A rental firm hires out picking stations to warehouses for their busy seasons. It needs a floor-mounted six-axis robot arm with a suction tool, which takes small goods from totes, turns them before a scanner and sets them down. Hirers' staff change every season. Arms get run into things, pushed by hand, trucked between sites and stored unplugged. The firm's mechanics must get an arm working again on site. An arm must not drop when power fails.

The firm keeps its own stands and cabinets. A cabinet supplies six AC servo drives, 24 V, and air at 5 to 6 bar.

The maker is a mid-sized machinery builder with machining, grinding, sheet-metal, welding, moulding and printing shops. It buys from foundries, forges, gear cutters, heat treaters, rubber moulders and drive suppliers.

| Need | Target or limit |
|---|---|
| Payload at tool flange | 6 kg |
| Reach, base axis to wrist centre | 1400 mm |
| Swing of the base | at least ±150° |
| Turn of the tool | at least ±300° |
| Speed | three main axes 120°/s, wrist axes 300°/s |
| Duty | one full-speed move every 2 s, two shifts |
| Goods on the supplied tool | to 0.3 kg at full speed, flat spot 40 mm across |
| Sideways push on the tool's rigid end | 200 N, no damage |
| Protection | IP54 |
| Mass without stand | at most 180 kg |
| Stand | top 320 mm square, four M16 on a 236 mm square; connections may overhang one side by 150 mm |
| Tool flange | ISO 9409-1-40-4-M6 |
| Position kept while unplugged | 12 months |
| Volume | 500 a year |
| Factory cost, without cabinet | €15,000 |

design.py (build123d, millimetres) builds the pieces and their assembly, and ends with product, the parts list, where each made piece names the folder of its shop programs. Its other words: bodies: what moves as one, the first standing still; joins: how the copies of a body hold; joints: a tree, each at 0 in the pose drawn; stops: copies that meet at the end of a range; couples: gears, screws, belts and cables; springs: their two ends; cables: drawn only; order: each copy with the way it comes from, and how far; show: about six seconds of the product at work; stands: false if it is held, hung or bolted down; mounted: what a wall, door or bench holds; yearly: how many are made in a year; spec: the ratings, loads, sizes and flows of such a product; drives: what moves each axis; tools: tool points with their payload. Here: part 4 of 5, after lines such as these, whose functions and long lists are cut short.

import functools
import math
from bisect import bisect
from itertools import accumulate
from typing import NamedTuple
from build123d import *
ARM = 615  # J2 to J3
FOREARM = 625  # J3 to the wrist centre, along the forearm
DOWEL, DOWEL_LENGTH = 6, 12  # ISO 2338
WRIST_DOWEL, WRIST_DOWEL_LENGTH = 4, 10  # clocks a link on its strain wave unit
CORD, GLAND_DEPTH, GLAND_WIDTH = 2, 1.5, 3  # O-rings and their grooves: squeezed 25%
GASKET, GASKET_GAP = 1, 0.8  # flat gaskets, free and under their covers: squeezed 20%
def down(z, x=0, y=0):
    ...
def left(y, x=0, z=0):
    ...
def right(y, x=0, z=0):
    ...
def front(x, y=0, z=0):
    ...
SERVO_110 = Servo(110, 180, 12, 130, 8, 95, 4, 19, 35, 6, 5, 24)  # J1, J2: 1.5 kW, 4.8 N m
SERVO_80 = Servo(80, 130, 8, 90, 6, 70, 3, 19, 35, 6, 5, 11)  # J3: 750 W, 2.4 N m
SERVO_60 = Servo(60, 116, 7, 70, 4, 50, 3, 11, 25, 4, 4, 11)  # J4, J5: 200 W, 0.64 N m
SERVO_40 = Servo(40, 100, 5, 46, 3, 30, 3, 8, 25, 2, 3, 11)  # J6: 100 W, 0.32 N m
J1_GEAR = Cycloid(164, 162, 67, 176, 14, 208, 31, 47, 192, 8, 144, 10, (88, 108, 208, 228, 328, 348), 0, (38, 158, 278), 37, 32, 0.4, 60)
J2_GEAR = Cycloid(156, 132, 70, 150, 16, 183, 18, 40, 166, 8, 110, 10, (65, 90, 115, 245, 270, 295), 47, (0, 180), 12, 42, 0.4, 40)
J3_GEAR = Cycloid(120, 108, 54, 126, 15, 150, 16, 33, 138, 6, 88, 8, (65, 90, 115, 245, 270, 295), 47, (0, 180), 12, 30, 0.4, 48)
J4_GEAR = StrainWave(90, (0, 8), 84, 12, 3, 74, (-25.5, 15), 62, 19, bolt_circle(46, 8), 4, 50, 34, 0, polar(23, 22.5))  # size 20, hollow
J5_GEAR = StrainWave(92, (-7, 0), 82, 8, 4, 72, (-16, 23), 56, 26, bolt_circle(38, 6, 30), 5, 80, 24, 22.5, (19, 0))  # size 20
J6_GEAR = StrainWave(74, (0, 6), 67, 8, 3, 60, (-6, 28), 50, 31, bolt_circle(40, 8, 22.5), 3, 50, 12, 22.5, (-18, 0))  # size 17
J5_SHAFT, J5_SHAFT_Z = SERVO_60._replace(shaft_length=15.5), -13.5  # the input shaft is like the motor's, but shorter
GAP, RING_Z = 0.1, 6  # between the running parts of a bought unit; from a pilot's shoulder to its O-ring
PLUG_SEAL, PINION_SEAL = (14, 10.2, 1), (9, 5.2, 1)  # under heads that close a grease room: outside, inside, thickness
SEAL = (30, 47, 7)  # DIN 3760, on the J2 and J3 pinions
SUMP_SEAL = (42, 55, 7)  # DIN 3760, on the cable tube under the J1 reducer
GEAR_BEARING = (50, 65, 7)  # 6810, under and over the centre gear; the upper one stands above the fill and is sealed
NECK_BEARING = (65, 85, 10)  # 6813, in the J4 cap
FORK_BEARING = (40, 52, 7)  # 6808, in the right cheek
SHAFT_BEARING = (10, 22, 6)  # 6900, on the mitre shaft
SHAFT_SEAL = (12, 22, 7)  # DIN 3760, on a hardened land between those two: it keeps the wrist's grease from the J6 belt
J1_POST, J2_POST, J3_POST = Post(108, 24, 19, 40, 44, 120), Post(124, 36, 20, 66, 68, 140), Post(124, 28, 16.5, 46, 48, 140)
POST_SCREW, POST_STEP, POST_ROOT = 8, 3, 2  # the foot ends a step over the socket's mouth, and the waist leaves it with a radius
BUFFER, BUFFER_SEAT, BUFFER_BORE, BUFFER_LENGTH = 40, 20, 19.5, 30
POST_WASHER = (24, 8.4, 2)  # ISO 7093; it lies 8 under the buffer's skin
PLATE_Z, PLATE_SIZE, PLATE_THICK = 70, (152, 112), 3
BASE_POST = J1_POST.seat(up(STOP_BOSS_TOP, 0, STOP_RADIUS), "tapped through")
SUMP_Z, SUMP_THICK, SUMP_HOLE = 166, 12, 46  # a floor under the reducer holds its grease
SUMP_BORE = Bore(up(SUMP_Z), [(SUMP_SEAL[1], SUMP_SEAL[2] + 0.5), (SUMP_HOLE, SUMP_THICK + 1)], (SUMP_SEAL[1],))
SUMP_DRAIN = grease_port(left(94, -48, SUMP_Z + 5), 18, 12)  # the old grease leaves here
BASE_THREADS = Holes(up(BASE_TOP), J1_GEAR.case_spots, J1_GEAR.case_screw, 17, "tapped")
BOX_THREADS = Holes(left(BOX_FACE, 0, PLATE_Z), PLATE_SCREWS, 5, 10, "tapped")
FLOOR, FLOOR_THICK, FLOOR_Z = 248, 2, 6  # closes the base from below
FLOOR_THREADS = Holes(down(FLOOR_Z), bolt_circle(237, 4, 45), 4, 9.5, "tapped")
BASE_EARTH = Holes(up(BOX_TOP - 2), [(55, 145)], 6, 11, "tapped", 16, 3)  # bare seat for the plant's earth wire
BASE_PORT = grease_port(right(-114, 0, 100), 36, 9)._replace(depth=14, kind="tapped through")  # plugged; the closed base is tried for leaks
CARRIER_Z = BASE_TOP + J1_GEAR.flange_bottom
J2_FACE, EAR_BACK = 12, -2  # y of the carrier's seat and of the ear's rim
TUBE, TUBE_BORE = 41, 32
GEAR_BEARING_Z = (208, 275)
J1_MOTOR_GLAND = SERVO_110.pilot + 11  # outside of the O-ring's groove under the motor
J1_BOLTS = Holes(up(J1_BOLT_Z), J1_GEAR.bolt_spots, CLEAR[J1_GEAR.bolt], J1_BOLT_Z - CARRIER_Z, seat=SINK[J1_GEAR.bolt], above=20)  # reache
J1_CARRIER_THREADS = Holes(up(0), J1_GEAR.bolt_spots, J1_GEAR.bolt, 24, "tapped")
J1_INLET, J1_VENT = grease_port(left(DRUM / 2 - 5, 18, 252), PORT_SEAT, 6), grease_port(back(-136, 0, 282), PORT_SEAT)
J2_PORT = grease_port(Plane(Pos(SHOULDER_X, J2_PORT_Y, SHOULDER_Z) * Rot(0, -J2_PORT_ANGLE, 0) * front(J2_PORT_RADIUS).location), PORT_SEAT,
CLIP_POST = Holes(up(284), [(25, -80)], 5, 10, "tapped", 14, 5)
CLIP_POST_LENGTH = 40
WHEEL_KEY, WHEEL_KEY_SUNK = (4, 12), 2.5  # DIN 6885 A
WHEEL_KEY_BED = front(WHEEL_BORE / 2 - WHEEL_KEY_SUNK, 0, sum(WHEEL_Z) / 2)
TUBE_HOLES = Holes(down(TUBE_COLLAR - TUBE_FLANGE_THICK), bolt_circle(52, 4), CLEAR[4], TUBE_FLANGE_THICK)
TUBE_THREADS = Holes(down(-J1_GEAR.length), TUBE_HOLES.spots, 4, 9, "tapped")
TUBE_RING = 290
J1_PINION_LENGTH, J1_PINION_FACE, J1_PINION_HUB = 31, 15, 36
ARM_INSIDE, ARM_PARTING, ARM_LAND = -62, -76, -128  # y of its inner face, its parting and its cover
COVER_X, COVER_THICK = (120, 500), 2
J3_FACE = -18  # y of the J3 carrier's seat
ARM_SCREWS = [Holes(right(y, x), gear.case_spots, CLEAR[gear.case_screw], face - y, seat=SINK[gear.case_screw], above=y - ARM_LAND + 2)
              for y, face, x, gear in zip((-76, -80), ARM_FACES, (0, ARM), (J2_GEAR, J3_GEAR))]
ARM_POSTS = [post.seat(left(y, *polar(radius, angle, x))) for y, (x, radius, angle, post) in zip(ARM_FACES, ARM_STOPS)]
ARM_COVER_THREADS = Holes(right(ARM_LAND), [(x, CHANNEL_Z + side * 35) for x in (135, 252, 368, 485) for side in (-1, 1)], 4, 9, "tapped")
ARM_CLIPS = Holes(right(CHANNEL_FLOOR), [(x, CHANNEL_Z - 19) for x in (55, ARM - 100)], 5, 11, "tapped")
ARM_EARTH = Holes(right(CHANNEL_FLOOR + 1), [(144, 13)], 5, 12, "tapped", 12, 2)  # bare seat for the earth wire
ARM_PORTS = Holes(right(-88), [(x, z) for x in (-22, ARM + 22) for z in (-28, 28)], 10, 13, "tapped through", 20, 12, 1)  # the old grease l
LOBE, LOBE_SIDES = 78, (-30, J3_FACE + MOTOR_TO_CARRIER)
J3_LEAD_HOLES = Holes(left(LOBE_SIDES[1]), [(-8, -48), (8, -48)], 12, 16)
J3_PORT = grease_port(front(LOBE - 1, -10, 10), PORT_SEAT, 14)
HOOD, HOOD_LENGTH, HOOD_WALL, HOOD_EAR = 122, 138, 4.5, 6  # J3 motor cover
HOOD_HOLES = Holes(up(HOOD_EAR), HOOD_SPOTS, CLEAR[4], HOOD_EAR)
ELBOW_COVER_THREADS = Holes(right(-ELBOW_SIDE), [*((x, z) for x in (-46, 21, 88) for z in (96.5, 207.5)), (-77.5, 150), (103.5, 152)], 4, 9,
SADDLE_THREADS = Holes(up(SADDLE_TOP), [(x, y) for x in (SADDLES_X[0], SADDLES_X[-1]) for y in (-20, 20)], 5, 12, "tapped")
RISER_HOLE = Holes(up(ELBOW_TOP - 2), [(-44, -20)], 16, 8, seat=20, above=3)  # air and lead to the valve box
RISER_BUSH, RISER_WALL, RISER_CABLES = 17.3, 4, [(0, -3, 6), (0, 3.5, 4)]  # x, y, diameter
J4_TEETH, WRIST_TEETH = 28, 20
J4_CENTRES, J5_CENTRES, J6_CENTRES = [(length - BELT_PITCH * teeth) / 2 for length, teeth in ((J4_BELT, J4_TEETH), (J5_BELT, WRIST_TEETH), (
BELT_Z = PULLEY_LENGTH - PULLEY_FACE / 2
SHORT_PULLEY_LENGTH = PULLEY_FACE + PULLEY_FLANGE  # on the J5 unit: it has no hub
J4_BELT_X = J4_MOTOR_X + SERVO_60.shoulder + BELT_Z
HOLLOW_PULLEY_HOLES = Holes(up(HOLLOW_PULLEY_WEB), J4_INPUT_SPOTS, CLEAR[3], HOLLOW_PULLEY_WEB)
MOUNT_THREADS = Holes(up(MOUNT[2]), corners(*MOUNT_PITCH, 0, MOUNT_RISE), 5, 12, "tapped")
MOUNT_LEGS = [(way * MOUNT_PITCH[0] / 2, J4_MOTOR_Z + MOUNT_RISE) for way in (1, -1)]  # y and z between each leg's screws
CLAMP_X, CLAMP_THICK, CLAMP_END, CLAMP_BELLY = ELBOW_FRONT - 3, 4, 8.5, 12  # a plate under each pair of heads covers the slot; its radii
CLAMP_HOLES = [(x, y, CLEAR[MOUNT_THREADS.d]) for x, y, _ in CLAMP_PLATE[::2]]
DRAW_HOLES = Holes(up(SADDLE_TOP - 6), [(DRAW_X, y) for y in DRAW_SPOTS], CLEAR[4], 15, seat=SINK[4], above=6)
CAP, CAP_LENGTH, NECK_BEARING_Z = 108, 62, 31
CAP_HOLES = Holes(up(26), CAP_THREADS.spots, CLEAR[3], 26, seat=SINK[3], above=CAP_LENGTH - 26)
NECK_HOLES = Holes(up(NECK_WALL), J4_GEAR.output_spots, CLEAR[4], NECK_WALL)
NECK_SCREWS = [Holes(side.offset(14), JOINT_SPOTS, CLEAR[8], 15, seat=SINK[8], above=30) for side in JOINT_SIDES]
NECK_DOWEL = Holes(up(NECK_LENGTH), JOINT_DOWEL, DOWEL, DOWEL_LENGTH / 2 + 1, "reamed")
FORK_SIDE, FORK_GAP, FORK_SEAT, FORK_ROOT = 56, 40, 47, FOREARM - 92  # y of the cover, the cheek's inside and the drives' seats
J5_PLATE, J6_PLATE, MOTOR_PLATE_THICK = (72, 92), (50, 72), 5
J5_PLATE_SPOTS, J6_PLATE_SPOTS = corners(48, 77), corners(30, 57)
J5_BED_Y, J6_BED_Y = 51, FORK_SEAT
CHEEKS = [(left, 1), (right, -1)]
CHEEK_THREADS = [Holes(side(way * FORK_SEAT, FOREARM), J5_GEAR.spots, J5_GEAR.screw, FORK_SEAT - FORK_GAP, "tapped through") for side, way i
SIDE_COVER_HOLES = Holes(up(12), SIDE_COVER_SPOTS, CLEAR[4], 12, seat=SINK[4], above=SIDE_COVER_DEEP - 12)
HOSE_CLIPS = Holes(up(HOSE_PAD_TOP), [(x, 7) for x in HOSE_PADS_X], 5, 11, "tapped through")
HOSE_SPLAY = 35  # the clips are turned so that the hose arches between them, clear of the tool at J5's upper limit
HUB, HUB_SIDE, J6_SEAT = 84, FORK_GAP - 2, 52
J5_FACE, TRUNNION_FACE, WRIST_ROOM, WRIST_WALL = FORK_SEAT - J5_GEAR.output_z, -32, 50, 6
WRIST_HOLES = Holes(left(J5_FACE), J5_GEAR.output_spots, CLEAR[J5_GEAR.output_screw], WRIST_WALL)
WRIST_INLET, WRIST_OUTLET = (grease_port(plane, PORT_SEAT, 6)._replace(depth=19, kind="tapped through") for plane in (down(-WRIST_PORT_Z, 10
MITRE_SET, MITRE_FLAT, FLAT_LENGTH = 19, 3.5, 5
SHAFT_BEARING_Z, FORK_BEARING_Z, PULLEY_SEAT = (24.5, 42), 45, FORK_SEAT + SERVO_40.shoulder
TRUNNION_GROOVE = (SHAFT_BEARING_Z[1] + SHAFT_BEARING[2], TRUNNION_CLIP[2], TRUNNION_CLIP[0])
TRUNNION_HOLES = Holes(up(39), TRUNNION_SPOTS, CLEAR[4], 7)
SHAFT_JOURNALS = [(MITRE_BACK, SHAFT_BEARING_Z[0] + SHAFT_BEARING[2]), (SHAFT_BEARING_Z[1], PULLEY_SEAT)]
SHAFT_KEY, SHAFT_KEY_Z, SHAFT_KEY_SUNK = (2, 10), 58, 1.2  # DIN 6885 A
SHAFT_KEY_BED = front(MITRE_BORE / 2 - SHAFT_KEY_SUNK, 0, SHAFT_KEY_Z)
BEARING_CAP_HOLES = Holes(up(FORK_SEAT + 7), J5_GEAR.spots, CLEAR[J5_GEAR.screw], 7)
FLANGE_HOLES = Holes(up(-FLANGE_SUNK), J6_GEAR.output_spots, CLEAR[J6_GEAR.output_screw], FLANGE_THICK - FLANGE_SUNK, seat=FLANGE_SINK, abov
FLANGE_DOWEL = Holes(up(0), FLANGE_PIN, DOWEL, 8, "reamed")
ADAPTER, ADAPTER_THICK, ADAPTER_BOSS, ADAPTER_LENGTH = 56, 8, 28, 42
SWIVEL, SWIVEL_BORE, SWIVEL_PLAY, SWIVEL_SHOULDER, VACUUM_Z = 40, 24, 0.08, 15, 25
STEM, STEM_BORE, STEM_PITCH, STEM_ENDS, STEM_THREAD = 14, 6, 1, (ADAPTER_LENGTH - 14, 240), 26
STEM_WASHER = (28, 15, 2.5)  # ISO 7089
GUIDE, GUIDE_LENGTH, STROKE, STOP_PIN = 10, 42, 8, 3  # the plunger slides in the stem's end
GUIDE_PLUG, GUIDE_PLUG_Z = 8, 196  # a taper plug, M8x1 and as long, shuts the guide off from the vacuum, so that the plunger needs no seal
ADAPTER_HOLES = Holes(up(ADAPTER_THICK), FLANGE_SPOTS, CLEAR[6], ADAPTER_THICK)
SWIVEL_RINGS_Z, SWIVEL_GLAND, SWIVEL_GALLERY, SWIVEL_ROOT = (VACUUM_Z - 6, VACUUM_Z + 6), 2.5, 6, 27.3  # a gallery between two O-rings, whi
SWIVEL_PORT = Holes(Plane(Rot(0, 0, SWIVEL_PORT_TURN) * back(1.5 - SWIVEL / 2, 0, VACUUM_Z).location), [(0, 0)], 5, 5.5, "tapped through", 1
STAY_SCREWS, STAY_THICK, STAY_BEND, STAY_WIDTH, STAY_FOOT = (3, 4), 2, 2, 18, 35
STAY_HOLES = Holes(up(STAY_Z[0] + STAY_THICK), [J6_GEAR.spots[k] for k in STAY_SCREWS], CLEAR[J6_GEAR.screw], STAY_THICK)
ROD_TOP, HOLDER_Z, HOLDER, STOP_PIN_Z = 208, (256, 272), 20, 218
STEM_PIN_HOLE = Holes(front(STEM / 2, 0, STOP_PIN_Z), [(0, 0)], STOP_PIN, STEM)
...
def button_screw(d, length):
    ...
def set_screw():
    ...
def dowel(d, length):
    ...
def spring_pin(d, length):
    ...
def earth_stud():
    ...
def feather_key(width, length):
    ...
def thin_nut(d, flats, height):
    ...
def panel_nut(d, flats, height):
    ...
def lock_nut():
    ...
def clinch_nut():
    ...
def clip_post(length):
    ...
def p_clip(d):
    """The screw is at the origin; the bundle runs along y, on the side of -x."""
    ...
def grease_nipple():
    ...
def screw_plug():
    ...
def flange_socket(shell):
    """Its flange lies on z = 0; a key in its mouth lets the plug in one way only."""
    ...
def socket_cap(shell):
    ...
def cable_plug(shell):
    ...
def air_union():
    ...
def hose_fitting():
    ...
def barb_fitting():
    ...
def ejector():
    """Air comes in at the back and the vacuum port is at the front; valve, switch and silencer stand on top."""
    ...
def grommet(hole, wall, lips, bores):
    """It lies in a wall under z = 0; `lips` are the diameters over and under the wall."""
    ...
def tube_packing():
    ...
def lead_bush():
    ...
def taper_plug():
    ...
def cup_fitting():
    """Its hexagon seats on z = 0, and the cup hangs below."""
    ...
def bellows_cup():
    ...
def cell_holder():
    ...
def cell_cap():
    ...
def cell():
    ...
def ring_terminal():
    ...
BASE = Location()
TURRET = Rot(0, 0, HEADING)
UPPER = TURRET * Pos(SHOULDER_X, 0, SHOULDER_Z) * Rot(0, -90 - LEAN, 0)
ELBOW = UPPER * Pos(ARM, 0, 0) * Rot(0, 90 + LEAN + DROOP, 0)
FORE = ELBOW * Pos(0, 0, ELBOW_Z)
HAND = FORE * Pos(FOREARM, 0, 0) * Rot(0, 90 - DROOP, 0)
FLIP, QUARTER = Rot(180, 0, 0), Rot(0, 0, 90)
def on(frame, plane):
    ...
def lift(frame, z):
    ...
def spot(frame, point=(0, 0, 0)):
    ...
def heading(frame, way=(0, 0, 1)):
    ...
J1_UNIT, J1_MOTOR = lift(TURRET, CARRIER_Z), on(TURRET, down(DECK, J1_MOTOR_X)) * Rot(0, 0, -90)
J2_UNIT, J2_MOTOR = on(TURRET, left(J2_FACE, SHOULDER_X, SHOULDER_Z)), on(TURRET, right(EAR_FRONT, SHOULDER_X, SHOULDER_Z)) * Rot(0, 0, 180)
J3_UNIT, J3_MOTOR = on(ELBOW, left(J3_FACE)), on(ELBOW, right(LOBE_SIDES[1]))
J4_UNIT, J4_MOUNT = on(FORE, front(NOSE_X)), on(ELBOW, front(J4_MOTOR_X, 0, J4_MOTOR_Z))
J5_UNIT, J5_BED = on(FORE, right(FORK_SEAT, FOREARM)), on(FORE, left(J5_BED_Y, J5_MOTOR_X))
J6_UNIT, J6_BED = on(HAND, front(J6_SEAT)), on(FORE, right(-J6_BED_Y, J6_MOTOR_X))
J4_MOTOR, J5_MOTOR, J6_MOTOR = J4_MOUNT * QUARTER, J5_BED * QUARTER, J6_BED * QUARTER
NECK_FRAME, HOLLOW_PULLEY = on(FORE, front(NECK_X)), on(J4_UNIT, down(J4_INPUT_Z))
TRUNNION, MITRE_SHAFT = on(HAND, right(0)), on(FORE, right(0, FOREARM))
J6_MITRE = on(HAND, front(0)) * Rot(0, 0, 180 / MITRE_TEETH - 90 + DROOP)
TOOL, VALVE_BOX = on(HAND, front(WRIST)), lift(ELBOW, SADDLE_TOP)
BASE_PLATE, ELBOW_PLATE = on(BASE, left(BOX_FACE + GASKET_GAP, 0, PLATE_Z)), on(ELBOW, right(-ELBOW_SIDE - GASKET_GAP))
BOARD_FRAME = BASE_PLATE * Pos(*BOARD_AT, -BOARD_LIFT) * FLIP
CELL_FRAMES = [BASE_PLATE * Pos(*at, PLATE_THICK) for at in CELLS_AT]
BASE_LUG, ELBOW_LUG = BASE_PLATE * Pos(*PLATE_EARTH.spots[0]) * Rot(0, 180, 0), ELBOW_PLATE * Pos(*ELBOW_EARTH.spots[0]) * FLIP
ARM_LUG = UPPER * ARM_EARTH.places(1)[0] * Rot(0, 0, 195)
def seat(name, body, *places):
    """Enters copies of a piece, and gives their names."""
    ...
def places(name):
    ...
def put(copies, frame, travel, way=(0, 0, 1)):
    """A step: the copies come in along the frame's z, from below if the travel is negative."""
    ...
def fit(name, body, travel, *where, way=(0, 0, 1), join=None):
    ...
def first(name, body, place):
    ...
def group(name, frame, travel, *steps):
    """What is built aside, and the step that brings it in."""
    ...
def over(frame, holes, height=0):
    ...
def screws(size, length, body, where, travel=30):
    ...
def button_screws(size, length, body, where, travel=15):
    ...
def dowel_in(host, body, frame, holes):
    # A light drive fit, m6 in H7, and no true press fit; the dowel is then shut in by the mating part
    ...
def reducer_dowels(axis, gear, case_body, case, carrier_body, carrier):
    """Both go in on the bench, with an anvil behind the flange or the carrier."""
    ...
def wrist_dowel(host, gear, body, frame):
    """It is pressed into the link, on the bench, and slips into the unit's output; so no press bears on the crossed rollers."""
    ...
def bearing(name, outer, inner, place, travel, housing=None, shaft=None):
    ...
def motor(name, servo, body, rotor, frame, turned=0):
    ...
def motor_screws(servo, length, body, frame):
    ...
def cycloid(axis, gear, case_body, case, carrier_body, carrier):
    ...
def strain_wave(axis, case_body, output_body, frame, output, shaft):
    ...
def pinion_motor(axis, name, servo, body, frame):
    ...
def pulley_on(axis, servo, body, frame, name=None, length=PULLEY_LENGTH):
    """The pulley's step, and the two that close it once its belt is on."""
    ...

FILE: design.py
def stop_post(name, size, body, frame, threads):
    foot = on(frame, threads.plane)
    shoulder, top, post = lift(foot, size.shoulder), lift(foot, size.length), fit(name, body, size.socket + 20, foot)
    return [post, fit("Buffer", body, 35, shoulder, join=(*post["put"], "press")), fit("Large washer M8", body, 10, top), screws(POST_SCREW, size.screw_length, body, [lift(top, POST_WASHER[2])])]


def clips(name, body, *where):
    return [fit(name, body, 40, *where), screws(5, 10, body, [lift(place, CLIP_LEGS) for place in where])]


def drain_plugs(body, *where):
    return [fit("Plug seal", body, 15, *where), fit("Screw plug", body, 25, *(lift(place, PLUG_SEAL[2]) for place in where))]


def earth(host, body, lug):
    # Studs, standoffs and the hood's nuts are self-clinching: the sheet flows into their grooves as they are pressed in
    return [fit("Earth stud", body, -20, lift(lug, -PLATE_THICK), join=(host, "press")), fit("Earth terminal", body, 20, lug), fit("Lock nut", body, 20, lift(lug, 0.8))]


def cover(name, gasket, body, travel, place):
    return [fit(gasket, body, travel, place), fit(name, body, travel, lift(place, GASKET_GAP))]


def bulkhead(body, place, wall):
    return [fit("Air union", body, 30, place), fit("Union nut", body, -25, lift(place, -wall - 6))]


def sockets(body, plate, spots, union):
    outside = lift(plate, PLATE_THICK)
    return [*(fit(f"{kind} socket", body, 40, outside * Pos(*at)) for kind, at in zip(("Power", "Signal"), spots)), screws(3, 6, body, over(plate, socket_threads(spots), 3)),
            *bulkhead(body, outside * Pos(*union), PLATE_THICK)]


def wrist_motor(axis, name, servo, bed, spots, length, turned, pulley_step):
    frame, washers = bed * QUARTER, [bed * Pos(x, y, MOTOR_PLATE_THICK) for x, y in spots]
    return [group(f"{axis} motor", bed, servo.length + 15, motor(name, servo, "forearm", f"{axis} rotor", frame, turned), fit(f"{axis} motor plate", "forearm", 35, bed),
                   motor_screws(servo, length, "forearm", frame), pulley_step),
            fit("Washer M4", "forearm", 15, *washers), screws(4, 12, "forearm", [lift(place, 0.8) for place in washers])]


J1_CASE, J2_CASE, J3_CASE = lift(BASE, CARRIER_Z), on(UPPER, left(J2_FACE)), on(UPPER, left(J3_FACE, ARM))
J1_PINION_END = lift(J1_MOTOR, SERVO_110.shoulder + J1_PINION_LENGTH)
J4_ROTOR_TURN, J6_ROTOR_TURN = 180 / J4_TEETH, 180 / WRIST_TEETH  # half a tooth, as the belts' runs are
BELT_PLANE = SERVO_60.shoulder + BELT_Z
CLIP_POST_SEAT = over(TURRET, CLIP_POST)[0]
CLINCH_NUTS = [[on(VALVE_BOX, side(way * (TRAY_SIDE - SHEET), x, z)) * FLIP for x, z in LID_SCREWS] for side, way in CHEEKS]
CUP_SEAT = lift(TOOL, HOLDER_Z[1] + PLUG_SEAL[2])
HOSE_SEATS = [place * Rot(0, 0, 90 + way * HOSE_SPLAY) for place, way in zip(over(FORE, HOSE_CLIPS), (1, -1))]

BASE_STEPS = [
    first("Base", "base", BASE),
    fit("Sump seal", "base", 50, lift(BASE, SUMP_Z - SUMP_BORE.steps[0][1]), join=("Base-1", "press")),
    group("J1 reducer", BASE, 60,
           {"put": [*cycloid("J1", J1_GEAR, "base", J1_CASE, "turret", J1_UNIT), *bearing("J1 reducer bearing", "turret", "centre gear", lift(TURRET, GEAR_BEARING_Z[0]), 1)["put"]]},
           *reducer_dowels("J1", J1_GEAR, "base", J1_CASE, "turret", J1_UNIT),
           fit("J1 carrier O-ring", "turret", 15, lift(J1_UNIT, -RING_Z)), fit("J1 case O-ring", "base", -30, lift(J1_CASE, -J1_GEAR.flange_bottom - RING_Z)),
           fit("Cable tube", "turret", -135, TURRET), screws(4, 12, "turret", over(TURRET, TUBE_HOLES))),
    screws(J1_GEAR.case_screw, 30, "base", over(BASE, BASE_THREADS, J1_GEAR.flange_bottom - J1_GEAR.flange_top)),
    group("centre gear", TURRET, 105, first("Centre gear", "centre gear", TURRET), fit("Wheel key", "centre gear", 15, on(TURRET, WHEEL_KEY_BED), join=("Centre gear-1", "press")),
          fit("J1 wheel", "centre gear", 35, TURRET, join=("Centre gear-1", "press")),
          bearing("Gear bearing", "turret", "centre gear", lift(TURRET, GEAR_BEARING_Z[1]), 35, None, "Centre gear-1")),
    fit("Tube O-ring", "turret", 20, lift(TURRET, TUBE_RING)),
    fit("Turret", "turret", 115, TURRET),
    screws(J1_GEAR.bolt, 55, "turret", over(TURRET, J1_BOLTS)),
    fit("Tube packing", "turret", 50, TURRET, join=("Cable tube-1", "press")),  # laid round the cables, and pushed in with them
    fit("Motor O-ring", "turret", -15, lift(J1_MOTOR, GLAND_DEPTH - CORD / 2)),
    group("J1 motor", J1_MOTOR, -60, motor("Large motor", SERVO_110, "turret", "J1 rotor", J1_MOTOR), fit("J1 pinion", "J1 rotor", 45, lift(J1_MOTOR, SERVO_110.shoulder)),
           fit("End washer", "J1 rotor", 15, J1_PINION_END), screws(SERVO_110.end_screw, 16, "J1 rotor", [lift(J1_PINION_END, END_WASHER_THICK)])),
    motor_screws(SERVO_110, 25, "turret", J1_MOTOR),
    fit("Grease nipple", "turret", 15, *over(TURRET, J1_INLET)),
    *drain_plugs("turret", *over(TURRET, J1_VENT)),
    *drain_plugs("base", *over(BASE, SUMP_DRAIN)),
    *drain_plugs("base", *over(BASE, BASE_PORT)),
    *stop_post("Stop post", J1_POST, "base", BASE, BASE_POST[1]),
    fit("Washer M6", "base", 15, *over(BASE, BASE_EARTH)),
    screws(BASE_EARTH.d, 10, "base", over(BASE, BASE_EARTH, 1.6)),
    fit("Base floor", "base", -20, lift(BASE, FLOOR_Z - FLOOR_THICK)),
    button_screws(FLOOR_THREADS.d, 10, "base", over(BASE, FLOOR_THREADS, FLOOR_THICK)),
    group("connector plate", BASE_PLATE, 60,
           first("Connector plate", "base", BASE_PLATE),
           fit("Standoff", "base", -20, *over(BASE_PLATE, PLATE_STANDOFFS, -PLATE_THICK - BOARD_LIFT), join=("Connector plate-1", "press")),
           *sockets("base", BASE_PLATE, BASE_SOCKETS, BASE_UNION),
           *earth("Connector plate-1", "base", BASE_LUG),
           fit("Cell holder", "base", 55, *CELL_FRAMES),
           fit("Holder nut", "base", 50, *(lift(place, -PLATE_THICK) * FLIP for place in CELL_FRAMES)),
           fit("Battery board", "base", 20, BOARD_FRAME),
           screws(3, 6, "base", [BOARD_FRAME * Pos(x, y, BOARD_THICK) for x, y in BOARD_SPOTS]),
           fit("Base gasket", "base", -55, lift(BASE_PLATE, -GASKET_GAP))),
    screws(5, 12, "base", over(BASE, BOX_THREADS, GASKET_GAP + PLATE_THICK)),
    fit("Cell", "base", 60, *(lift(place, CELL_ENDS[1] - CELL[1]) for place in CELL_FRAMES)),
    fit("Cell cap", "base", 15, *CELL_FRAMES),
    *(fit(name, "base", 20, BASE_PLATE * Pos(*at, PLATE_THICK)) for name, at in zip(("Large socket cap", "Socket cap"), BASE_SOCKETS)),  # the cabinet's plugs take their place
]

SHOULDER_STEPS = [
    group("J2 reducer", J2_UNIT, -40, {"put": cycloid("J2", J2_GEAR, "upper arm", J2_CASE, "turret", J2_UNIT)},
           *reducer_dowels("J2", J2_GEAR, "upper arm", J2_CASE, "turret", J2_UNIT),
           fit("J2 carrier O-ring", "turret", 15, lift(J2_UNIT, -RING_Z)), fit("J2 case O-ring", "upper arm", -30, lift(J2_CASE, -J2_GEAR.flange_bottom - RING_Z))),
    screws(J2_GEAR.bolt, 80, "turret", over(J2_UNIT, J2_GEAR.bolt_holes)),
    fit("Lip seal", "turret", -25, lift(J2_MOTOR, 6), join=("Turret-1", "press")),
    fit("Grease nipple", "turret", 15, *over(TURRET, J2_PORT)),
    pinion_motor("J2", "Large motor", SERVO_110, "turret", J2_MOTOR),
    motor_screws(SERVO_110, 25, "turret", J2_MOTOR),
    fit("Clip post", "turret", 20, CLIP_POST_SEAT),
    *clips("Harness clip", "turret", lift(CLIP_POST_SEAT, CLIP_POST_LENGTH)),
    group("upper arm", J2_CASE, -140, first("Upper arm", "upper arm", UPPER), *drain_plugs("upper arm", *over(UPPER, ARM_PORTS))),
    screws(J2_GEAR.case_screw, 65, "upper arm", over(UPPER, ARM_SCREWS[0]), 60),
    *stop_post("J2 stop post", J2_POST, "upper arm", UPPER, ARM_POSTS[0][1]),
    *stop_post("J3 stop post", J3_POST, "upper arm", UPPER, ARM_POSTS[1][1]),
]

CLAMP_PLATES = [on(ELBOW, front(CLAMP_X, *leg)) for leg in MOUNT_LEGS]
LEAD_POST_SEAT, GUARD_SCREW_SEAT = over(ELBOW, GUARD_THREADS, SHEET)
J4_PULLEY, *J4_PULLEY_CLAMP = pulley_on("J4", SERVO_60, "J4 rotor", J4_MOTOR * Rot(0, 0, J4_ROTOR_TURN))
ELBOW_STEPS = [
    group("elbow", J3_UNIT, 140,
          first("Elbow housing", "elbow", ELBOW),
          group("J3 reducer", J3_UNIT, -40, {"put": cycloid("J3", J3_GEAR, "upper arm", J3_CASE, "elbow", J3_UNIT)},
                *reducer_dowels("J3", J3_GEAR, "upper arm", J3_CASE, "elbow", J3_UNIT),
                fit("J3 carrier O-ring", "elbow", 15, lift(J3_UNIT, -RING_Z)), fit("J3 case O-ring", "upper arm", -30, lift(J3_CASE, -J3_GEAR.flange_bottom - RING_Z))),
          screws(J3_GEAR.bolt, 60, "elbow", over(J3_UNIT, J3_GEAR.bolt_holes)),
          fit("Lip seal", "elbow", -25, lift(J3_MOTOR, 6), join=("Elbow housing-1", "press")),
          fit("Lead grommet", "elbow", 25, *over(ELBOW, J3_LEAD_HOLES)),
          pinion_motor("J3", "J3 motor", SERVO_80, "elbow", J3_MOTOR),
          motor_screws(SERVO_80, 20, "elbow", J3_MOTOR),
          fit("Grease nipple", "elbow", 15, *over(ELBOW, J3_PORT)),
          group("J4 unit", J4_UNIT, 60, {"put": strain_wave("J4", "elbow", "forearm", J4_UNIT, J4_UNIT, J4_UNIT)},
                fit("Hollow pulley", "J4 input", 15, HOLLOW_PULLEY), screws(3, 12, "J4 input", over(HOLLOW_PULLEY, HOLLOW_PULLEY_HOLES))),
          screws(J4_GEAR.screw, 16, "elbow", over(J4_UNIT, J4_GEAR.holes)),
          fit("J4 cap", "elbow", 30, J4_UNIT),
          screws(3, 35, "elbow", over(J4_UNIT, CAP_HOLES)),
          # The belt goes on the motor's pulley on the bench, and slips over the hollow pulley as the bridge is pushed forward.
          {"put": group("J4 motor", J4_MOUNT, 1, motor("Small motor", SERVO_60, "elbow", "J4 rotor", J4_MOTOR, J4_ROTOR_TURN), fit("Motor mount", "elbow", 35, J4_MOUNT),
                        motor_screws(SERVO_60, 14, "elbow", J4_MOTOR), J4_PULLEY, fit("J4 belt", "elbow", 25, on(FORE, front(J4_BELT_X)) * QUARTER), *J4_PULLEY_CLAMP)["put"],
           "path": [heading(ELBOW, move) for move in ((-19, 0, 0), (0, 0, -12), (0, -130, 0))]},
          screws(4, 30, "elbow", over(ELBOW, DRAW_HOLES)),
          fit("Clamp plate", "elbow", 15, *CLAMP_PLATES),
          screws(MOUNT_THREADS.d, 20, "elbow", [plate * Pos(x, y, CLAMP_THICK) for plate in CLAMP_PLATES for x, y, _ in CLAMP_HOLES]),
          fit("Belt guard", "elbow", 110, on(ELBOW, GUARD_THREADS.plane)),
          screws(GUARD_THREADS.d, 10, "elbow", [GUARD_SCREW_SEAT], 100),
          fit("Lead post", "elbow", 110, LEAD_POST_SEAT),
          fit("Riser grommet", "elbow", 15, *over(ELBOW, RISER_HOLE), join=("Elbow housing-1", "press"))),
    screws(J3_GEAR.case_screw, 45, "upper arm", over(UPPER, ARM_SCREWS[1]), 60),
    group("neck", NECK_FRAME, 120, first("Forearm neck", "forearm", NECK_FRAME), wrist_dowel("Forearm neck-1", J4_GEAR, "forearm", J4_UNIT),
          dowel_in("Forearm neck-1", "forearm", NECK_FRAME, NECK_DOWEL), fit("Liner", "forearm", -50, NECK_FRAME, join=("Forearm neck-1", "press")),
          bearing("Neck bearing", "elbow", "forearm", lift(NECK_FRAME, NECK_BEARING_Z), -120, None, "Forearm neck-1")),
    screws(J4_GEAR.output_screw, 45, "forearm", over(NECK_FRAME, NECK_HOLES), 140),
]

J5_OUTPUT = on(HAND, right(FORK_SEAT))
J5_DRIVEN, *J5_DRIVEN_CLAMP = pulley_on("J5", J5_SHAFT, "J5 input", on(J5_UNIT, down(J5_SHAFT_Z)), "J5 input pulley", SHORT_PULLEY_LENGTH)
J6_DRIVEN, *J6_DRIVEN_CLAMP = pulley_on("J6", SERVO_40, "mitre shaft", lift(MITRE_SHAFT, FORK_SEAT))
J5_PULLEY, *J5_PULLEY_CLAMP = pulley_on("J5", SERVO_60, "J5 rotor", J5_MOTOR)
J6_PULLEY, *J6_PULLEY_CLAMP = pulley_on("J6", SERVO_40, "J6 rotor", J6_MOTOR * Rot(0, 0, J6_ROTOR_TURN))
FOREARM_STEPS = [
    group("forearm", NECK_FRAME, 30,
          first("Forearm", "forearm", FORE),
          group("wrist housing", on(HAND, front(0)), 110, first("Wrist housing", "wrist", HAND), wrist_dowel("Wrist housing-1", J5_GEAR, "wrist", J5_OUTPUT)),
          fit("Grease nipple", "wrist", 15, *over(HAND, WRIST_INLET)),
          *drain_plugs("wrist", *over(HAND, WRIST_OUTLET)),
          fit("Lead bush", "forearm", -30, on(FORE, front(0)), join=("Forearm-1", "press")),  # laid round the leads, and pushed in with them
          put(strain_wave("J5", "forearm", "wrist", J5_UNIT, J5_OUTPUT, J5_UNIT), J5_UNIT, -50),
          screws(J5_GEAR.screw, 14, "forearm", over(FORE, CHEEK_THREADS[0], -J5_GEAR.flange_z[0])),
          button_screws(J5_GEAR.output_screw, 16, "wrist", [lift(place * FLIP, WRIST_WALL) for place in over(HAND, WRIST_HOLES)], 80),  # low heads, which the J6 mitre gear passes
          group("trunnion", TRUNNION, 70,
                first("Trunnion", "wrist", TRUNNION),
                group("mitre shaft", TRUNNION, 60, first("Mitre shaft", "mitre shaft", MITRE_SHAFT),
                      bearing("Shaft bearing", "wrist", "mitre shaft", lift(TRUNNION, SHAFT_BEARING_Z[0]), -30, None, "Mitre shaft-1")),
                fit("Wrist seal", "wrist", -50, lift(TRUNNION, SHAFT_JOURNALS[0][1] + SHAFT_SEAL[2]) * FLIP, join=("Trunnion-1", "press")),  # lip first, over a fitting sleeve
                bearing("Shaft bearing", "wrist", "mitre shaft", lift(TRUNNION, SHAFT_BEARING_Z[1]), 40, None, "Mitre shaft-1"),
                fit("Bore circlip", "wrist", 35, lift(TRUNNION, TRUNNION_GROOVE[0])),
                fit("Mitre gear", "mitre shaft", -25, MITRE_SHAFT),
                fit("Set screw", "mitre shaft", 15, on(MITRE_SHAFT, front(MITRE_FLAT + 5, 0, MITRE_SET))),
                fit("Key", "mitre shaft", 15, on(MITRE_SHAFT, SHAFT_KEY_BED), join=("Mitre shaft-1", "press"))),
          screws(4, 16, "wrist", over(TRUNNION, TRUNNION_HOLES)),
          bearing("Fork bearing", "forearm", "wrist", lift(TRUNNION, FORK_BEARING_Z), 40, None, "Trunnion-1"),
          fit("Bearing cap", "forearm", 40, MITRE_SHAFT),
          screws(J5_GEAR.screw, 14, "forearm", over(MITRE_SHAFT, BEARING_CAP_HOLES)),
          group("J6 unit", J6_UNIT, 60, {"put": strain_wave("J6", "wrist", "flange", J6_UNIT, J6_UNIT, lift(J6_MITRE, J6_SEAT))},
                fit("Mitre gear", "J6 input", -25, J6_MITRE), fit("Set screw", "J6 input", 15, on(J6_MITRE, front(MITRE_FLAT + 5, 0, MITRE_SET)))),
          screws(J6_GEAR.screw, 12, "wrist", [place for k, place in enumerate(over(J6_UNIT, J6_GEAR.holes)) if k not in STAY_SCREWS]),
          J5_DRIVEN,
          J6_DRIVEN,
          *wrist_motor("J5", "Small motor", SERVO_60, J5_BED, J5_PLATE_SPOTS, 12, 0, J5_PULLEY),
          *wrist_motor("J6", "J6 motor", SERVO_40, J6_BED, J6_PLATE_SPOTS, 10, J6_ROTOR_TURN, J6_PULLEY),
          # With its motor slid in, each endless belt is pushed sideways onto the two open pulleys. The discs follow, and the motor is slid out to tension it.
          *(fit(f"{axis} belt", "forearm", 25, on(FORE, side(way * (bed + BELT_PLANE), FOREARM)) * Rot(0, 0, 180)) for axis, bed, (side, way) in zip(("J5", "J6"), (J5_BED_Y, J6_BED_Y), CHEEKS)),
          *J5_DRIVEN_CLAMP, *J5_PULLEY_CLAMP, *J6_DRIVEN_CLAMP, *J6_PULLEY_CLAMP,
          group("tool flange", TOOL, 20, first("Tool flange", "flange", TOOL), wrist_dowel("Tool flange-1", J6_GEAR, "flange", J6_UNIT)),
          screws(J6_GEAR.output_screw, 16, "flange", over(TOOL, FLANGE_HOLES))),
    *(screws(8, 30, "forearm", over(NECK_FRAME, side)) for side in NECK_SCREWS),
]

HOOD_FRAME = on(ELBOW, left(LOBE_SIDES[1]))
COVER_STEPS = [
    *(step for side, way in CHEEKS for cheek in [on(FORE, side(way * FORK_SIDE))]
      for step in (*cover("Forearm cover", "Forearm gasket", "forearm", 40, cheek), screws(4, 20, "forearm", over(cheek, SIDE_COVER_HOLES, GASKET_GAP)))),
    *cover("Motor cover", "Motor gasket", "elbow", HOOD_LENGTH + 10, HOOD_FRAME),
    screws(4, 14, "elbow", over(HOOD_FRAME, HOOD_HOLES, GASKET_GAP), HOOD_LENGTH),
    *clips("Harness clip", "upper arm", *(place * Rot(0, 0, -90) for place in over(UPPER, ARM_CLIPS))),
    fit("Washer M5", "upper arm", 35, *over(UPPER, ARM_EARTH)),
    fit("Earth terminal", "upper arm", 35, ARM_LUG),
    screws(5, 12, "upper arm", [lift(ARM_LUG, 0.8)]),
    fit("Arm cover", "upper arm", 20, on(UPPER, right(ARM_LAND))),
    screws(4, 10, "upper arm", over(UPPER, ARM_COVER_THREADS, COVER_THICK)),
    *clips("Lead clip", "elbow", lift(LEAD_POST_SEAT, LEAD_POST_LENGTH) * Rot(0, 0, -90)),
    group("elbow cover", ELBOW_PLATE, 40, first("Elbow cover", "elbow", ELBOW_PLATE), *sockets("elbow", ELBOW_PLATE, ELBOW_SOCKETS, ELBOW_UNION),
          *earth("Elbow cover-1", "elbow", ELBOW_LUG), fit("Elbow gasket", "elbow", -35, lift(ELBOW_PLATE, -GASKET_GAP))),
    screws(4, 10, "elbow", over(ELBOW, ELBOW_COVER_THREADS, GASKET_GAP + PLATE_THICK)),
    *(fit(name, "elbow", 30, ELBOW_PLATE * Pos(*at, PLATE_THICK)) for name, at in zip(("Power plug", "Signal plug"), ELBOW_SOCKETS)),
    group("valve tray", VALVE_BOX, 30,
          first("Valve tray", "elbow", VALVE_BOX),
          *(fit("Clinch nut", "elbow", 10, *side, join=("Valve tray-1", "press")) for side in CLINCH_NUTS),
          fit("Grommet", "elbow", 15, VALVE_BOX * Pos(*RISER_HOLE.spots[0], SHEET)),
          *bulkhead("elbow", on(VALVE_BOX, front(VALVE_BOX_X[1], *OUTLET_AT)), SHEET),
          fit("Ejector", "elbow", 80, VALVE_BOX * Pos(*EJECTOR_AT, SHEET)),
          button_screws(4, 6, "elbow", over(VALVE_BOX * Pos(*EJECTOR_AT), EJECTOR_THREADS))),
    screws(5, 12, "elbow", over(ELBOW, SADDLE_THREADS, SHEET), 70),
    fit("Valve hood", "elbow", 80, VALVE_BOX),
    *(button_screws(4, 6, "elbow", [lift(place * FLIP, 2 * SHEET) for place in side]) for side in CLINCH_NUTS),
    *clips("Hose clip", "forearm", *HOSE_SEATS),
]

TOOL_STEPS = [
    group("tool adapter", TOOL, 20, first("Tool adapter", "flange", TOOL),
          fit("Dowel", "flange", -20, *over(TOOL, FLANGE_DOWEL, -DOWEL_LENGTH / 2), join=("Tool adapter-1", "press"))),
    screws(6, 16, "flange", over(TOOL, ADAPTER_HOLES)),
    fit("Swivel stay", "wrist", 90, TOOL),
    screws(J6_GEAR.screw, 14, "wrist", over(TOOL, STAY_HOLES), 60),
    group("swivel", TOOL, 35,
          first("Swivel collar", "wrist", TOOL),
          *(fit("Swivel O-ring", "wrist", way * 15, lift(TOOL, z)) for z, way in zip(SWIVEL_RINGS_Z, (-1, 1))),
          fit("Hose fitting", "wrist", 15, *over(TOOL, SWIVEL_PORT))),
    group("stem", TOOL, 25,
          first("Stem", "flange", TOOL),
          fit("Stem nut", "flange", -25, lift(TOOL, ADAPTER_LENGTH + STEM_WASHER[2])),
          fit("Washer M14", "flange", -20, lift(TOOL, ADAPTER_LENGTH)),
          fit("Guide plug", "flange", 60, lift(TOOL, GUIDE_PLUG_Z)),
          group("plunger", TOOL, 55, first("Plunger", "plunger", TOOL), fit("Plunger spring", "plunger", -55, lift(TOOL, STEM_ENDS[1]))),
          fit("Stop pin", "flange", 20, *over(TOOL, STEM_PIN_HOLE, -STEM), join=("Stem-1", "press"))),
    fit("Barb fitting", "flange", 10, *over(TOOL, STEM_PORT)),
    fit("Barb fitting", "plunger", 10, *over(TOOL, PLUNGER_PORT)),
    fit("Plug seal", "plunger", 15, lift(TOOL, HOLDER_Z[1])),
    put([*seat("Cup fitting", "plunger", CUP_SEAT * FLIP), *seat("Suction cup", "plunger", CUP_SEAT * FLIP)], CUP_SEAT, 20),
]

if __name__ == "__main__":
    assembly = Compound(children=[
        *[place * make_base() for place in places("Base")],  # Base
        *[place * dowel(DOWEL, DOWEL_LENGTH) for place in places("Dowel")],  # Dowel
        *[place * lip_seal(SUMP_SEAL) for place in places("Sump seal")],  # Sump seal
        *[place * cycloid_crank(J1_GEAR) for place in places("J1 crank")],  # J1 crank
        *[place * cycloid_case(J1_GEAR) for place in places("J1 reducer case")],  # J1 reducer case
        *[place * cycloid_carrier(J1_GEAR) for place in places("J1 reducer carrier")],  # J1 reducer carrier
        *[place * bearing_ring(GEAR_BEARING, True) for place in places("J1 reducer bearing outer ring")],  # J1 reducer bearing outer ring
        *[place * bearing_ring(GEAR_BEARING, False) for place in places("J1 reducer bearing inner ring")],  # J1 reducer bearing inner ring
        *[place * o_ring(J1_GEAR.carrier - 2 * GLAND_DEPTH) for place in places("J1 carrier O-ring")],  # J1 carrier O-ring
        *[place * o_ring(J1_GEAR.body - 2 * GLAND_DEPTH) for place in places("J1 case O-ring")],  # J1 case O-ring
        *[place * make_centre_gear() for place in places("Centre gear")],  # Centre gear
        *[place * feather_key(*WHEEL_KEY) for place in places("Wheel key")],  # Wheel key
        *[place * make_j1_wheel() for place in places("J1 wheel")],  # J1 wheel
        *[place * bearing_ring(GEAR_BEARING, True) for place in places("Gear bearing outer ring")],  # Gear bearing outer ring
        *[place * bearing_ring(GEAR_BEARING, False) for place in places("Gear bearing inner ring")],  # Gear bearing inner ring
        *[place * make_turret() for place in places("Turret")],  # Turret
        *[place * make_cable_tube() for place in places("Cable tube")],  # Cable tube
        *[place * o_ring(TUBE - 2 * GLAND_DEPTH) for place in places("Tube O-ring")],  # Tube O-ring
        *[place * tube_packing() for place in places("Tube packing")],  # Tube packing
        *[place * o_ring(J1_MOTOR_GLAND - 2 * CORD) for place in places("Motor O-ring")],  # Motor O-ring
        *[place * servo_housing(SERVO_110, 0) for place in places("Large motor stator")],  # Large motor stator
        *[place * servo_housing(SERVO_110, 1) for place in places("Large motor brake")],  # Large motor brake
        *[place * servo_housing(SERVO_110, 2) for place in places("Large motor encoder")],  # Large motor encoder
        *[place * servo_rotor(SERVO_110) for place in places("Large motor rotor")],  # Large motor rotor
        *[place * servo_plug(SERVO_110) for place in places("Large motor plug")],  # Large motor plug
        *[place * make_j1_pinion() for place in places("J1 pinion")],  # J1 pinion
        *[place * make_end_washer() for place in places("End washer")],  # End washer
        *[place * grease_nipple() for place in places("Grease nipple")],  # Grease nipple
        *[place * ring(*PLUG_SEAL) for place in places("Plug seal")],  # Plug seal
        *[place * screw_plug() for place in places("Screw plug")],  # Screw plug
        *[place * make_stop_post() for place in places("Stop post")],  # Stop post
        *[place * ring(BUFFER, BUFFER_BORE, BUFFER_LENGTH) for place in places("Buffer")],  # Buffer
        *[place * ring(*POST_WASHER) for place in places("Large washer M8")],  # Large washer M8
        *[place * ring(12, 6.4, 1.6) for place in places("Washer M6")],  # Washer M6
        *[place * make_base_floor() for place in places("Base floor")],  # Base floor
        *[place * clip_post(CLIP_POST_LENGTH) for place in places("Clip post")],  # Clip post
        *[place * p_clip(HARNESS) for place in places("Harness clip")],  # Harness clip
        *[place * lock_nut() for place in places("Lock nut")],  # Lock nut
        *[place * button_screw(4, 10) for place in places("Button screw M4x10")],  # Button screw M4x10
        *[place * make_connector_plate() for place in places("Connector plate")],  # Connector plate
        *[place * ring(STANDOFF_HOLE, 3, PLATE_THICK + BOARD_LIFT) for place in places("Standoff")],  # Standoff
        *[place * flange_socket(POWER_SHELL) for place in places("Power socket")],  # Power socket
        *[place * flange_socket(SIGNAL_SHELL) for place in places("Signal socket")],  # Signal socket
        *[place * air_union() for place in places("Air union")],  # Air union
        *[place * thin_nut(UNION, 18, 6) for place in places("Union nut")],  # Union nut
        *[place * earth_stud() for place in places("Earth stud")],  # Earth stud
        *[place * ring_terminal() for place in places("Earth terminal")],  # Earth terminal
        *[place * cell_holder() for place in places("Cell holder")],  # Cell holder
        *[place * panel_nut(CELL_BUSH, 24, 3) for place in places("Holder nut")],  # Holder nut
        *[place * make_battery_board() for place in places("Battery board")],  # Battery board
        *[place * make_base_gasket() for place in places("Base gasket")],  # Base gasket
        *[place * cell() for place in places("Cell")],  # Cell
        *[place * cell_cap() for place in places("Cell cap")],  # Cell cap
        *[place * socket_cap(POWER_SHELL) for place in places("Large socket cap")],  # Large socket cap
        *[place * socket_cap(SIGNAL_SHELL) for place in places("Socket cap")],  # Socket cap
        *[place * cycloid_crank(J2_GEAR) for place in places("J2 crank")],  # J2 crank
        *[place * cycloid_case(J2_GEAR) for place in places("J2 reducer case")],  # J2 reducer case
        *[place * cycloid_carrier(J2_GEAR) for place in places("J2 reducer carrier")],  # J2 reducer carrier
        *[place * o_ring(J2_GEAR.carrier - 2 * GLAND_DEPTH) for place in places("J2 carrier O-ring")],  # J2 carrier O-ring
        *[place * o_ring(J2_GEAR.body - 2 * GLAND_DEPTH) for place in places("J2 case O-ring")],  # J2 case O-ring
        *[place * lip_seal(SEAL) for place in places("Lip seal")],  # Lip seal
        *[place * make_input_pinion() for place in places("Input pinion")],  # Input pinion
        *[place * ring(*PINION_SEAL) for place in places("Pinion seal")],  # Pinion seal
        *[place * make_upper_arm() for place in places("Upper arm")],  # Upper arm
        *[place * make_j2_stop_post() for place in places("J2 stop post")],  # J2 stop post
        *[place * make_j3_stop_post() for place in places("J3 stop post")],  # J3 stop post
        *[place * make_elbow_housing() for place in places("Elbow housing")],  # Elbow housing
        *[place * cycloid_crank(J3_GEAR) for place in places("J3 crank")],  # J3 crank
        *[place * cycloid_case(J3_GEAR) for place in places("J3 reducer case")],  # J3 reducer case
        *[place * cycloid_carrier(J3_GEAR) for place in places("J3 reducer carrier")],  # J3 reducer carrier
        *[place * o_ring(J3_GEAR.carrier - 2 * GLAND_DEPTH) for place in places("J3 carrier O-ring")],  # J3 carrier O-ring
        *[place * o_ring(J3_GEAR.body - 2 * GLAND_DEPTH) for place in places("J3 case O-ring")],  # J3 case O-ring
        *[place * grommet(J3_LEAD_HOLES.d, J3_LEAD_HOLES.depth, (15, 13.5), ((0, 0, 9),)) for place in places("Lead grommet")],  # Lead grommet
        *[place * servo_housing(SERVO_80, 0) for place in places("J3 motor stator")],  # J3 motor stator
        *[place * servo_housing(SERVO_80, 1) for place in places("J3 motor brake")],  # J3 motor brake
        *[place * servo_housing(SERVO_80, 2) for place in places("J3 motor encoder")],  # J3 motor encoder
        *[place * servo_rotor(SERVO_80) for place in places("J3 motor rotor")],  # J3 motor rotor
        *[place * servo_plug(SERVO_80) for place in places("J3 motor plug")],  # J3 motor plug
        *[place * servo_housing(SERVO_60, 0) for place in places("Small motor stator")],  # Small motor stator
        *[place * servo_housing(SERVO_60, 1) for place in places("Small motor brake")],  # Small motor brake
        *[place * servo_housing(SERVO_60, 2) for place in places("Small motor encoder")],  # Small motor encoder
        *[place * servo_rotor(SERVO_60) for place in places("Small motor rotor")],  # Small motor rotor
        *[place * servo_plug(SERVO_60) for place in places("Small motor plug")],  # Small motor plug
        *[place * make_motor_mount() for place in places("Motor mount")],  # Motor mount
        *[place * make_j4_pulley() for place in places("J4 pulley")],  # J4 pulley
        *[place * make_j4_pulley_disc() for place in places("J4 pulley disc")],  # J4 pulley disc
        *[place * grommet(RISER_BUSH, RISER_WALL, (19.6, 17.6), tuple(RISER_CABLES)) for place in places("Riser grommet")],  # Riser grommet
        *[place * make_clamp_plate() for place in places("Clamp plate")],  # Clamp plate
        *[place * make_belt_guard() for place in places("Belt guard")],  # Belt guard
        *[place * clip_post(LEAD_POST_LENGTH) for place in places("Lead post")],  # Lead post
        *[place * p_clip(LEADS) for place in places("Lead clip")],  # Lead clip
        *[place * ring(10, 5.3, 1) for place in places("Washer M5")],  # Washer M5
        *[place * wave_case(J4_GEAR) for place in places("J4 unit case")],  # J4 unit case
        *[place * wave_output(J4_GEAR) for place in places("J4 unit output")],  # J4 unit output
        *[place * wave_input(J4_GEAR) for place in places("J4 unit input")],  # J4 unit input
        *[place * dowel(WRIST_DOWEL, WRIST_DOWEL_LENGTH) for place in places("Wrist dowel")],  # Wrist dowel
        *[place * make_hollow_pulley() for place in places("Hollow pulley")],  # Hollow pulley
        *[place * make_j4_cap() for place in places("J4 cap")],  # J4 cap
        *[place * belt(J4_TEETH, J4_CENTRES) for place in places("J4 belt")],  # J4 belt
        *[place * make_forearm_neck() for place in places("Forearm neck")],  # Forearm neck
        *[place * make_liner() for place in places("Liner")],  # Liner
        *[place * bearing_ring(NECK_BEARING, True) for place in places("Neck bearing outer ring")],  # Neck bearing outer ring
        *[place * bearing_ring(NECK_BEARING, False) for place in places("Neck bearing inner ring")],  # Neck bearing inner ring
        *[place * make_forearm() for place in places("Forearm")],  # Forearm
        *[place * make_wrist_housing() for place in places("Wrist housing")],  # Wrist housing
        *[place * lead_bush() for place in places("Lead bush")],  # Lead bush
        *[place * wave_case(J5_GEAR) for place in places("J5 unit case")],  # J5 unit case
        *[place * wave_output(J5_GEAR) for place in places("J5 unit output")],  # J5 unit output
        *[place * wave_input(J5_GEAR) for place in places("J5 unit input")],  # J5 unit input
        *[place * button_screw(5, 16) for place in places("Button screw M5x16")],  # Button screw M5x16
        *[place * make_trunnion() for place in places("Trunnion")],  # Trunnion
        *[place * make_mitre_shaft() for place in places("Mitre shaft")],  # Mitre shaft
        *[place * bearing_ring(SHAFT_BEARING, True) for place in places("Shaft bearing outer ring")],  # Shaft bearing outer ring
        *[place * bearing_ring(SHAFT_BEARING, False) for place in places("Shaft bearing inner ring")],  # Shaft bearing inner ring
        *[place * lip_seal(SHAFT_SEAL) for place in places("Wrist seal")],  # Wrist seal
        *[place * bore_circlip() for place in places("Bore circlip")],  # Bore circlip
        *[place * mitre_gear() for place in places("Mitre gear")],  # Mitre gear
        *[place * set_screw() for place in places("Set screw")],  # Set screw
        *[place * feather_key(*SHAFT_KEY) for place in places("Key")],  # Key
        *[place * bearing_ring(FORK_BEARING, True) for place in places("Fork bearing outer ring")],  # Fork bearing outer ring
        *[place * bearing_ring(FORK_BEARING, False) for place in places("Fork bearing inner ring")],  # Fork bearing inner ring
        *[place * make_bearing_cap() for place in places("Bearing cap")],  # Bearing cap
        *[place * wave_case(J6_GEAR) for place in places("J6 unit case")],  # J6 unit case
        *[place * wave_output(J6_GEAR) for place in places("J6 unit output")],  # J6 unit output
        *[place * wave_input(J6_GEAR) for place in places("J6 unit input")],  # J6 unit input
        *[place * make_j5_input_pulley() for place in places("J5 input pulley")],  # J5 input pulley
        *[place * make_j5_pulley() for place in places("J5 pulley")],  # J5 pulley
        *[place * make_j5_pulley_disc() for place in places("J5 pulley disc")],  # J5 pulley disc
        *[place * make_j6_pulley() for place in places("J6 pulley")],  # J6 pulley
        *[place * make_j6_pulley_disc() for place in places("J6 pulley disc")],  # J6 pulley disc
        *[place * button_screw(3, 8) for place in places("Button screw M3x8")],  # Button screw M3x8
        *[place * make_j5_motor_plate() for place in places("J5 motor plate")],  # J5 motor plate
        *[place * ring(9, 4.3, 0.8) for place in places("Washer M4")],  # Washer M4
        *[place * servo_housing(SERVO_40, 0) for place in places("J6 motor stator")],  # J6 motor stator
        *[place * servo_housing(SERVO_40, 1) for place in places("J6 motor brake")],  # J6 motor brake
        *[place * servo_housing(SERVO_40, 2) for place in places("J6 motor encoder")],  # J6 motor encoder
        *[place * servo_rotor(SERVO_40) for place in places("J6 motor rotor")],  # J6 motor rotor
        *[place * servo_plug(SERVO_40) for place in places("J6 motor plug")],  # J6 motor plug
        *[place * make_j6_motor_plate() for place in places("J6 motor plate")],  # J6 motor plate
        *[place * belt(WRIST_TEETH, J5_CENTRES) for place in places("J5 belt")],  # J5 belt
        *[place * belt(WRIST_TEETH, J6_CENTRES) for place in places("J6 belt")],  # J6 belt
        *[place * make_tool_flange() for place in places("Tool flange")],  # Tool flange
        *[place * make_forearm_gasket() for place in places("Forearm gasket")],  # Forearm gasket
        *[place * make_forearm_cover() for place in places("Forearm cover")],  # Forearm cover
        *[place * make_motor_gasket() for place in places("Motor gasket")],  # Motor gasket
        *[place * make_motor_cover() for place in places("Motor cover")],  # Motor cover
        *[place * make_arm_cover() for place in places("Arm cover")],  # Arm cover
        *[place * make_elbow_cover() for place in places("Elbow cover")],  # Elbow cover
        *[place * make_elbow_gasket() for place in places("Elbow gasket")],  # Elbow gasket
        *[place * cable_plug(POWER_SHELL) for place in places("Power plug")],  # Power plug
        *[place * cable_plug(SIGNAL_SHELL) for place in places("Signal plug")],  # Signal plug
        *[place * make_valve_tray() for place in places("Valve tray")],  # Valve tray
        *[place * clinch_nut() for place in places("Clinch nut")],  # Clinch nut
        *[place * grommet(GROMMET, SHEET, (21, 21), ((0, 0, 12),)) for place in places("Grommet")],  # Grommet
        *[place * ejector() for place in places("Ejector")],  # Ejector
        *[place * button_screw(4, 6) for place in places("Button screw M4x6")],  # Button screw M4x6
        *[place * make_valve_hood() for place in places("Valve hood")],  # Valve hood
        *[place * p_clip(HOSE) for place in places("Hose clip")],  # Hose clip
        *[place * make_tool_adapter() for place in places("Tool adapter")],  # Tool adapter
        *[place * make_swivel_stay() for place in places("Swivel stay")],  # Swivel stay
        *[place * make_swivel_collar() for place in places("Swivel collar")],  # Swivel collar
        *[place * o_ring(SWIVEL_BORE) for place in places("Swivel O-ring")],  # Swivel O-ring
        *[place * hose_fitting() for place in places("Hose fitting")],  # Hose fitting
        *[place * make_stem() for place in places("Stem")],  # Stem
        *[place * thin_nut(STEM, 21, 7) for place in places("Stem nut")],  # Stem nut
        *[place * ring(*STEM_WASHER) for place in places("Washer M14")],  # Washer M14
        *[place * taper_plug() for place in places("Guide plug")],  # Guide plug
        *[place * make_plunger() for place in places("Plunger")],  # Plunger
        *[place * make_plunger_spring() for place in places("Plunger spring")],  # Plunger spring
        *[place * spring_pin(STOP_PIN, STEM) for place in places("Stop pin")],  # Stop pin
        *[place * barb_fitting() for place in places("Barb fitting")],  # Barb fitting
        *[place * cup_fitting() for place in places("Cup fitting")],  # Cup fitting
        *[place * bellows_cup() for place in places("Suction cup")],  # Suction cup
        *[place * cap_screw(3, 6) for place in places("Screw M3x6")],  # Screw M3x6
        *[place * cap_screw(3, 10) for place in places("Screw M3x10")],  # Screw M3x10
        *[place * cap_screw(3, 12) for place in places("Screw M3x12")],  # Screw M3x12
        *[place * cap_screw(3, 14) for place in places("Screw M3x14")],  # Screw M3x14
        *[place * cap_screw(3, 16) for place in places("Screw M3x16")],  # Screw M3x16
        *[place * cap_screw(3, 35) for place in places("Screw M3x35")],  # Screw M3x35
        *[place * cap_screw(4, 10) for place in places("Screw M4x10")],  # Screw M4x10
        *[place * cap_screw(4, 12) for place in places("Screw M4x12")],  # Screw M4x12
        *[place * cap_screw(4, 14) for place in places("Screw M4x14")],  # Screw M4x14
        *[place * cap_screw(4, 16) for place in places("Screw M4x16")],  # Screw M4x16
        *[place * cap_screw(4, 20) for place in places("Screw M4x20")],  # Screw M4x20
        *[place * cap_screw(4, 30) for place in places("Screw M4x30")],  # Screw M4x30
        *[place * cap_screw(4, 45) for place in places("Screw M4x45")],  # Screw M4x45
        *[place * cap_screw(5, 10) for place in places("Screw M5x10")],  # Screw M5x10
        *[place * cap_screw(5, 12) for place in places("Screw M5x12")],  # Screw M5x12
        *[place * cap_screw(5, 16) for place in places("Screw M5x16")],  # Screw M5x16
        *[place * cap_screw(5, 20) for place in places("Screw M5x20")],  # Screw M5x20
        *[place * cap_screw(5, 60) for place in places("Screw M5x60")],  # Screw M5x60
        *[place * cap_screw(6, 10) for place in places("Screw M6x10")],  # Screw M6x10
        *[place * cap_screw(6, 16) for place in places("Screw M6x16")],  # Screw M6x16
        *[place * cap_screw(6, 20) for place in places("Screw M6x20")],  # Screw M6x20
        *[place * cap_screw(6, 45) for place in places("Screw M6x45")],  # Screw M6x45
        *[place * cap_screw(8, 25) for place in places("Screw M8x25")],  # Screw M8x25
        *[place * cap_screw(8, 30) for place in places("Screw M8x30")],  # Screw M8x30
        *[place * cap_screw(8, 60) for place in places("Screw M8x60")],  # Screw M8x60
        *[place * cap_screw(8, 65) for place in places("Screw M8x65")],  # Screw M8x65
        *[place * cap_screw(8, 120) for place in places("Screw M8x120")],  # Screw M8x120
        *[place * cap_screw(8, 140) for place in places("Screw M8x140")],  # Screw M8x140
        *[place * cap_screw(10, 55) for place in places("Screw M10x55")],  # Screw M10x55
        *[place * cap_screw(10, 80) for place in places("Screw M10x80")],  # Screw M10x80
    ])


# ================================================================ product
RED, BLACK, STEEL, DARK = "#c8281e paint", "black paint", "ground steel", "blackened steel"
IRON, CAST_ALLOY, ALLOY, GEAR_STEEL, SHEET_STEEL = "ductile iron", "aluminium A356", "aluminium 6061-T6", "case-hardening steel 16MnCr5", "steel DC01"
LINK_TEMPER = "T6"


def made(material, finish, *names, **words):
    return {name: {"folder": name.lower().replace(" ", "_"), "material": material, "finish": finish, **words} for name in names}


def bought(name, material, finish, grams, *threads, **words):
    return {"bought": name, "material": material, "finish": finish, "grams": grams, **({"threads": [t for each in threads for t in each]} if threads else {}), **words}


def tapped(holes):
    return [{"male": False, "d": holes.d, "pitch": holes.pitch, "from": spot(place), "to": spot(place, (0, 0, -holes.depth))} for place in holes.places()]


def thread(male, d, pitch, z0, z1):
    return [{"male": male, "d": d, "pitch": pitch, "from": [0, 0, z0], "to": [0, 0, z1]}]


def motor_pieces(name, servo, rating, grams):
    unit = f"AC servo motor {servo.side} frame, {rating}, with 24 V brake, 17-bit absolute encoder, shaft seal and plugs"
    return {f"{name} stator": bought(unit, "steel", BLACK, round(0.55 * grams)), f"{name} rotor": bought(unit, "steel", STEEL, round(0.2 * grams), tapped(servo.end_thread())),
            f"{name} brake": bought(unit, "steel", BLACK, round(0.18 * grams)), f"{name} encoder": bought(unit, "aluminium", BLACK, round(0.05 * grams)),
            f"{name} plug": bought(unit, *(("zinc", "nickel", 85) if servo.plug > 11 else ("PA6", "black plastic", 5)))}


def cycloid_pieces(axis, gear, unit, finish, *grams):
    return {f"{axis} reducer case": bought(unit, "steel", finish, grams[0], *[tapped(gear.case_threads)] * (gear is not J1_GEAR)),
            f"{axis} reducer carrier": bought(unit, "steel", DARK, grams[1], *[tapped(J1_CARRIER_THREADS), tapped(TUBE_THREADS)] * (gear is J1_GEAR)),
            f"{axis} crank": bought(unit, "steel", STEEL, grams[2])}


def wave_pieces(axis, gear, unit, input_threads, *grams):
    return {f"{axis} unit case": bought(unit, "steel", DARK, grams[0]), f"{axis} unit output": bought(unit, "steel", DARK, grams[1], tapped(gear.output_threads)),
            f"{axis} unit input": bought(unit, "steel", STEEL, grams[2], *input_threads)}


def bearing_pieces(name, unit, grams):
    return {f"{name} {race} ring": bought(unit, "bearing steel", STEEL, grams / 2) for race in ("outer", "inner")}
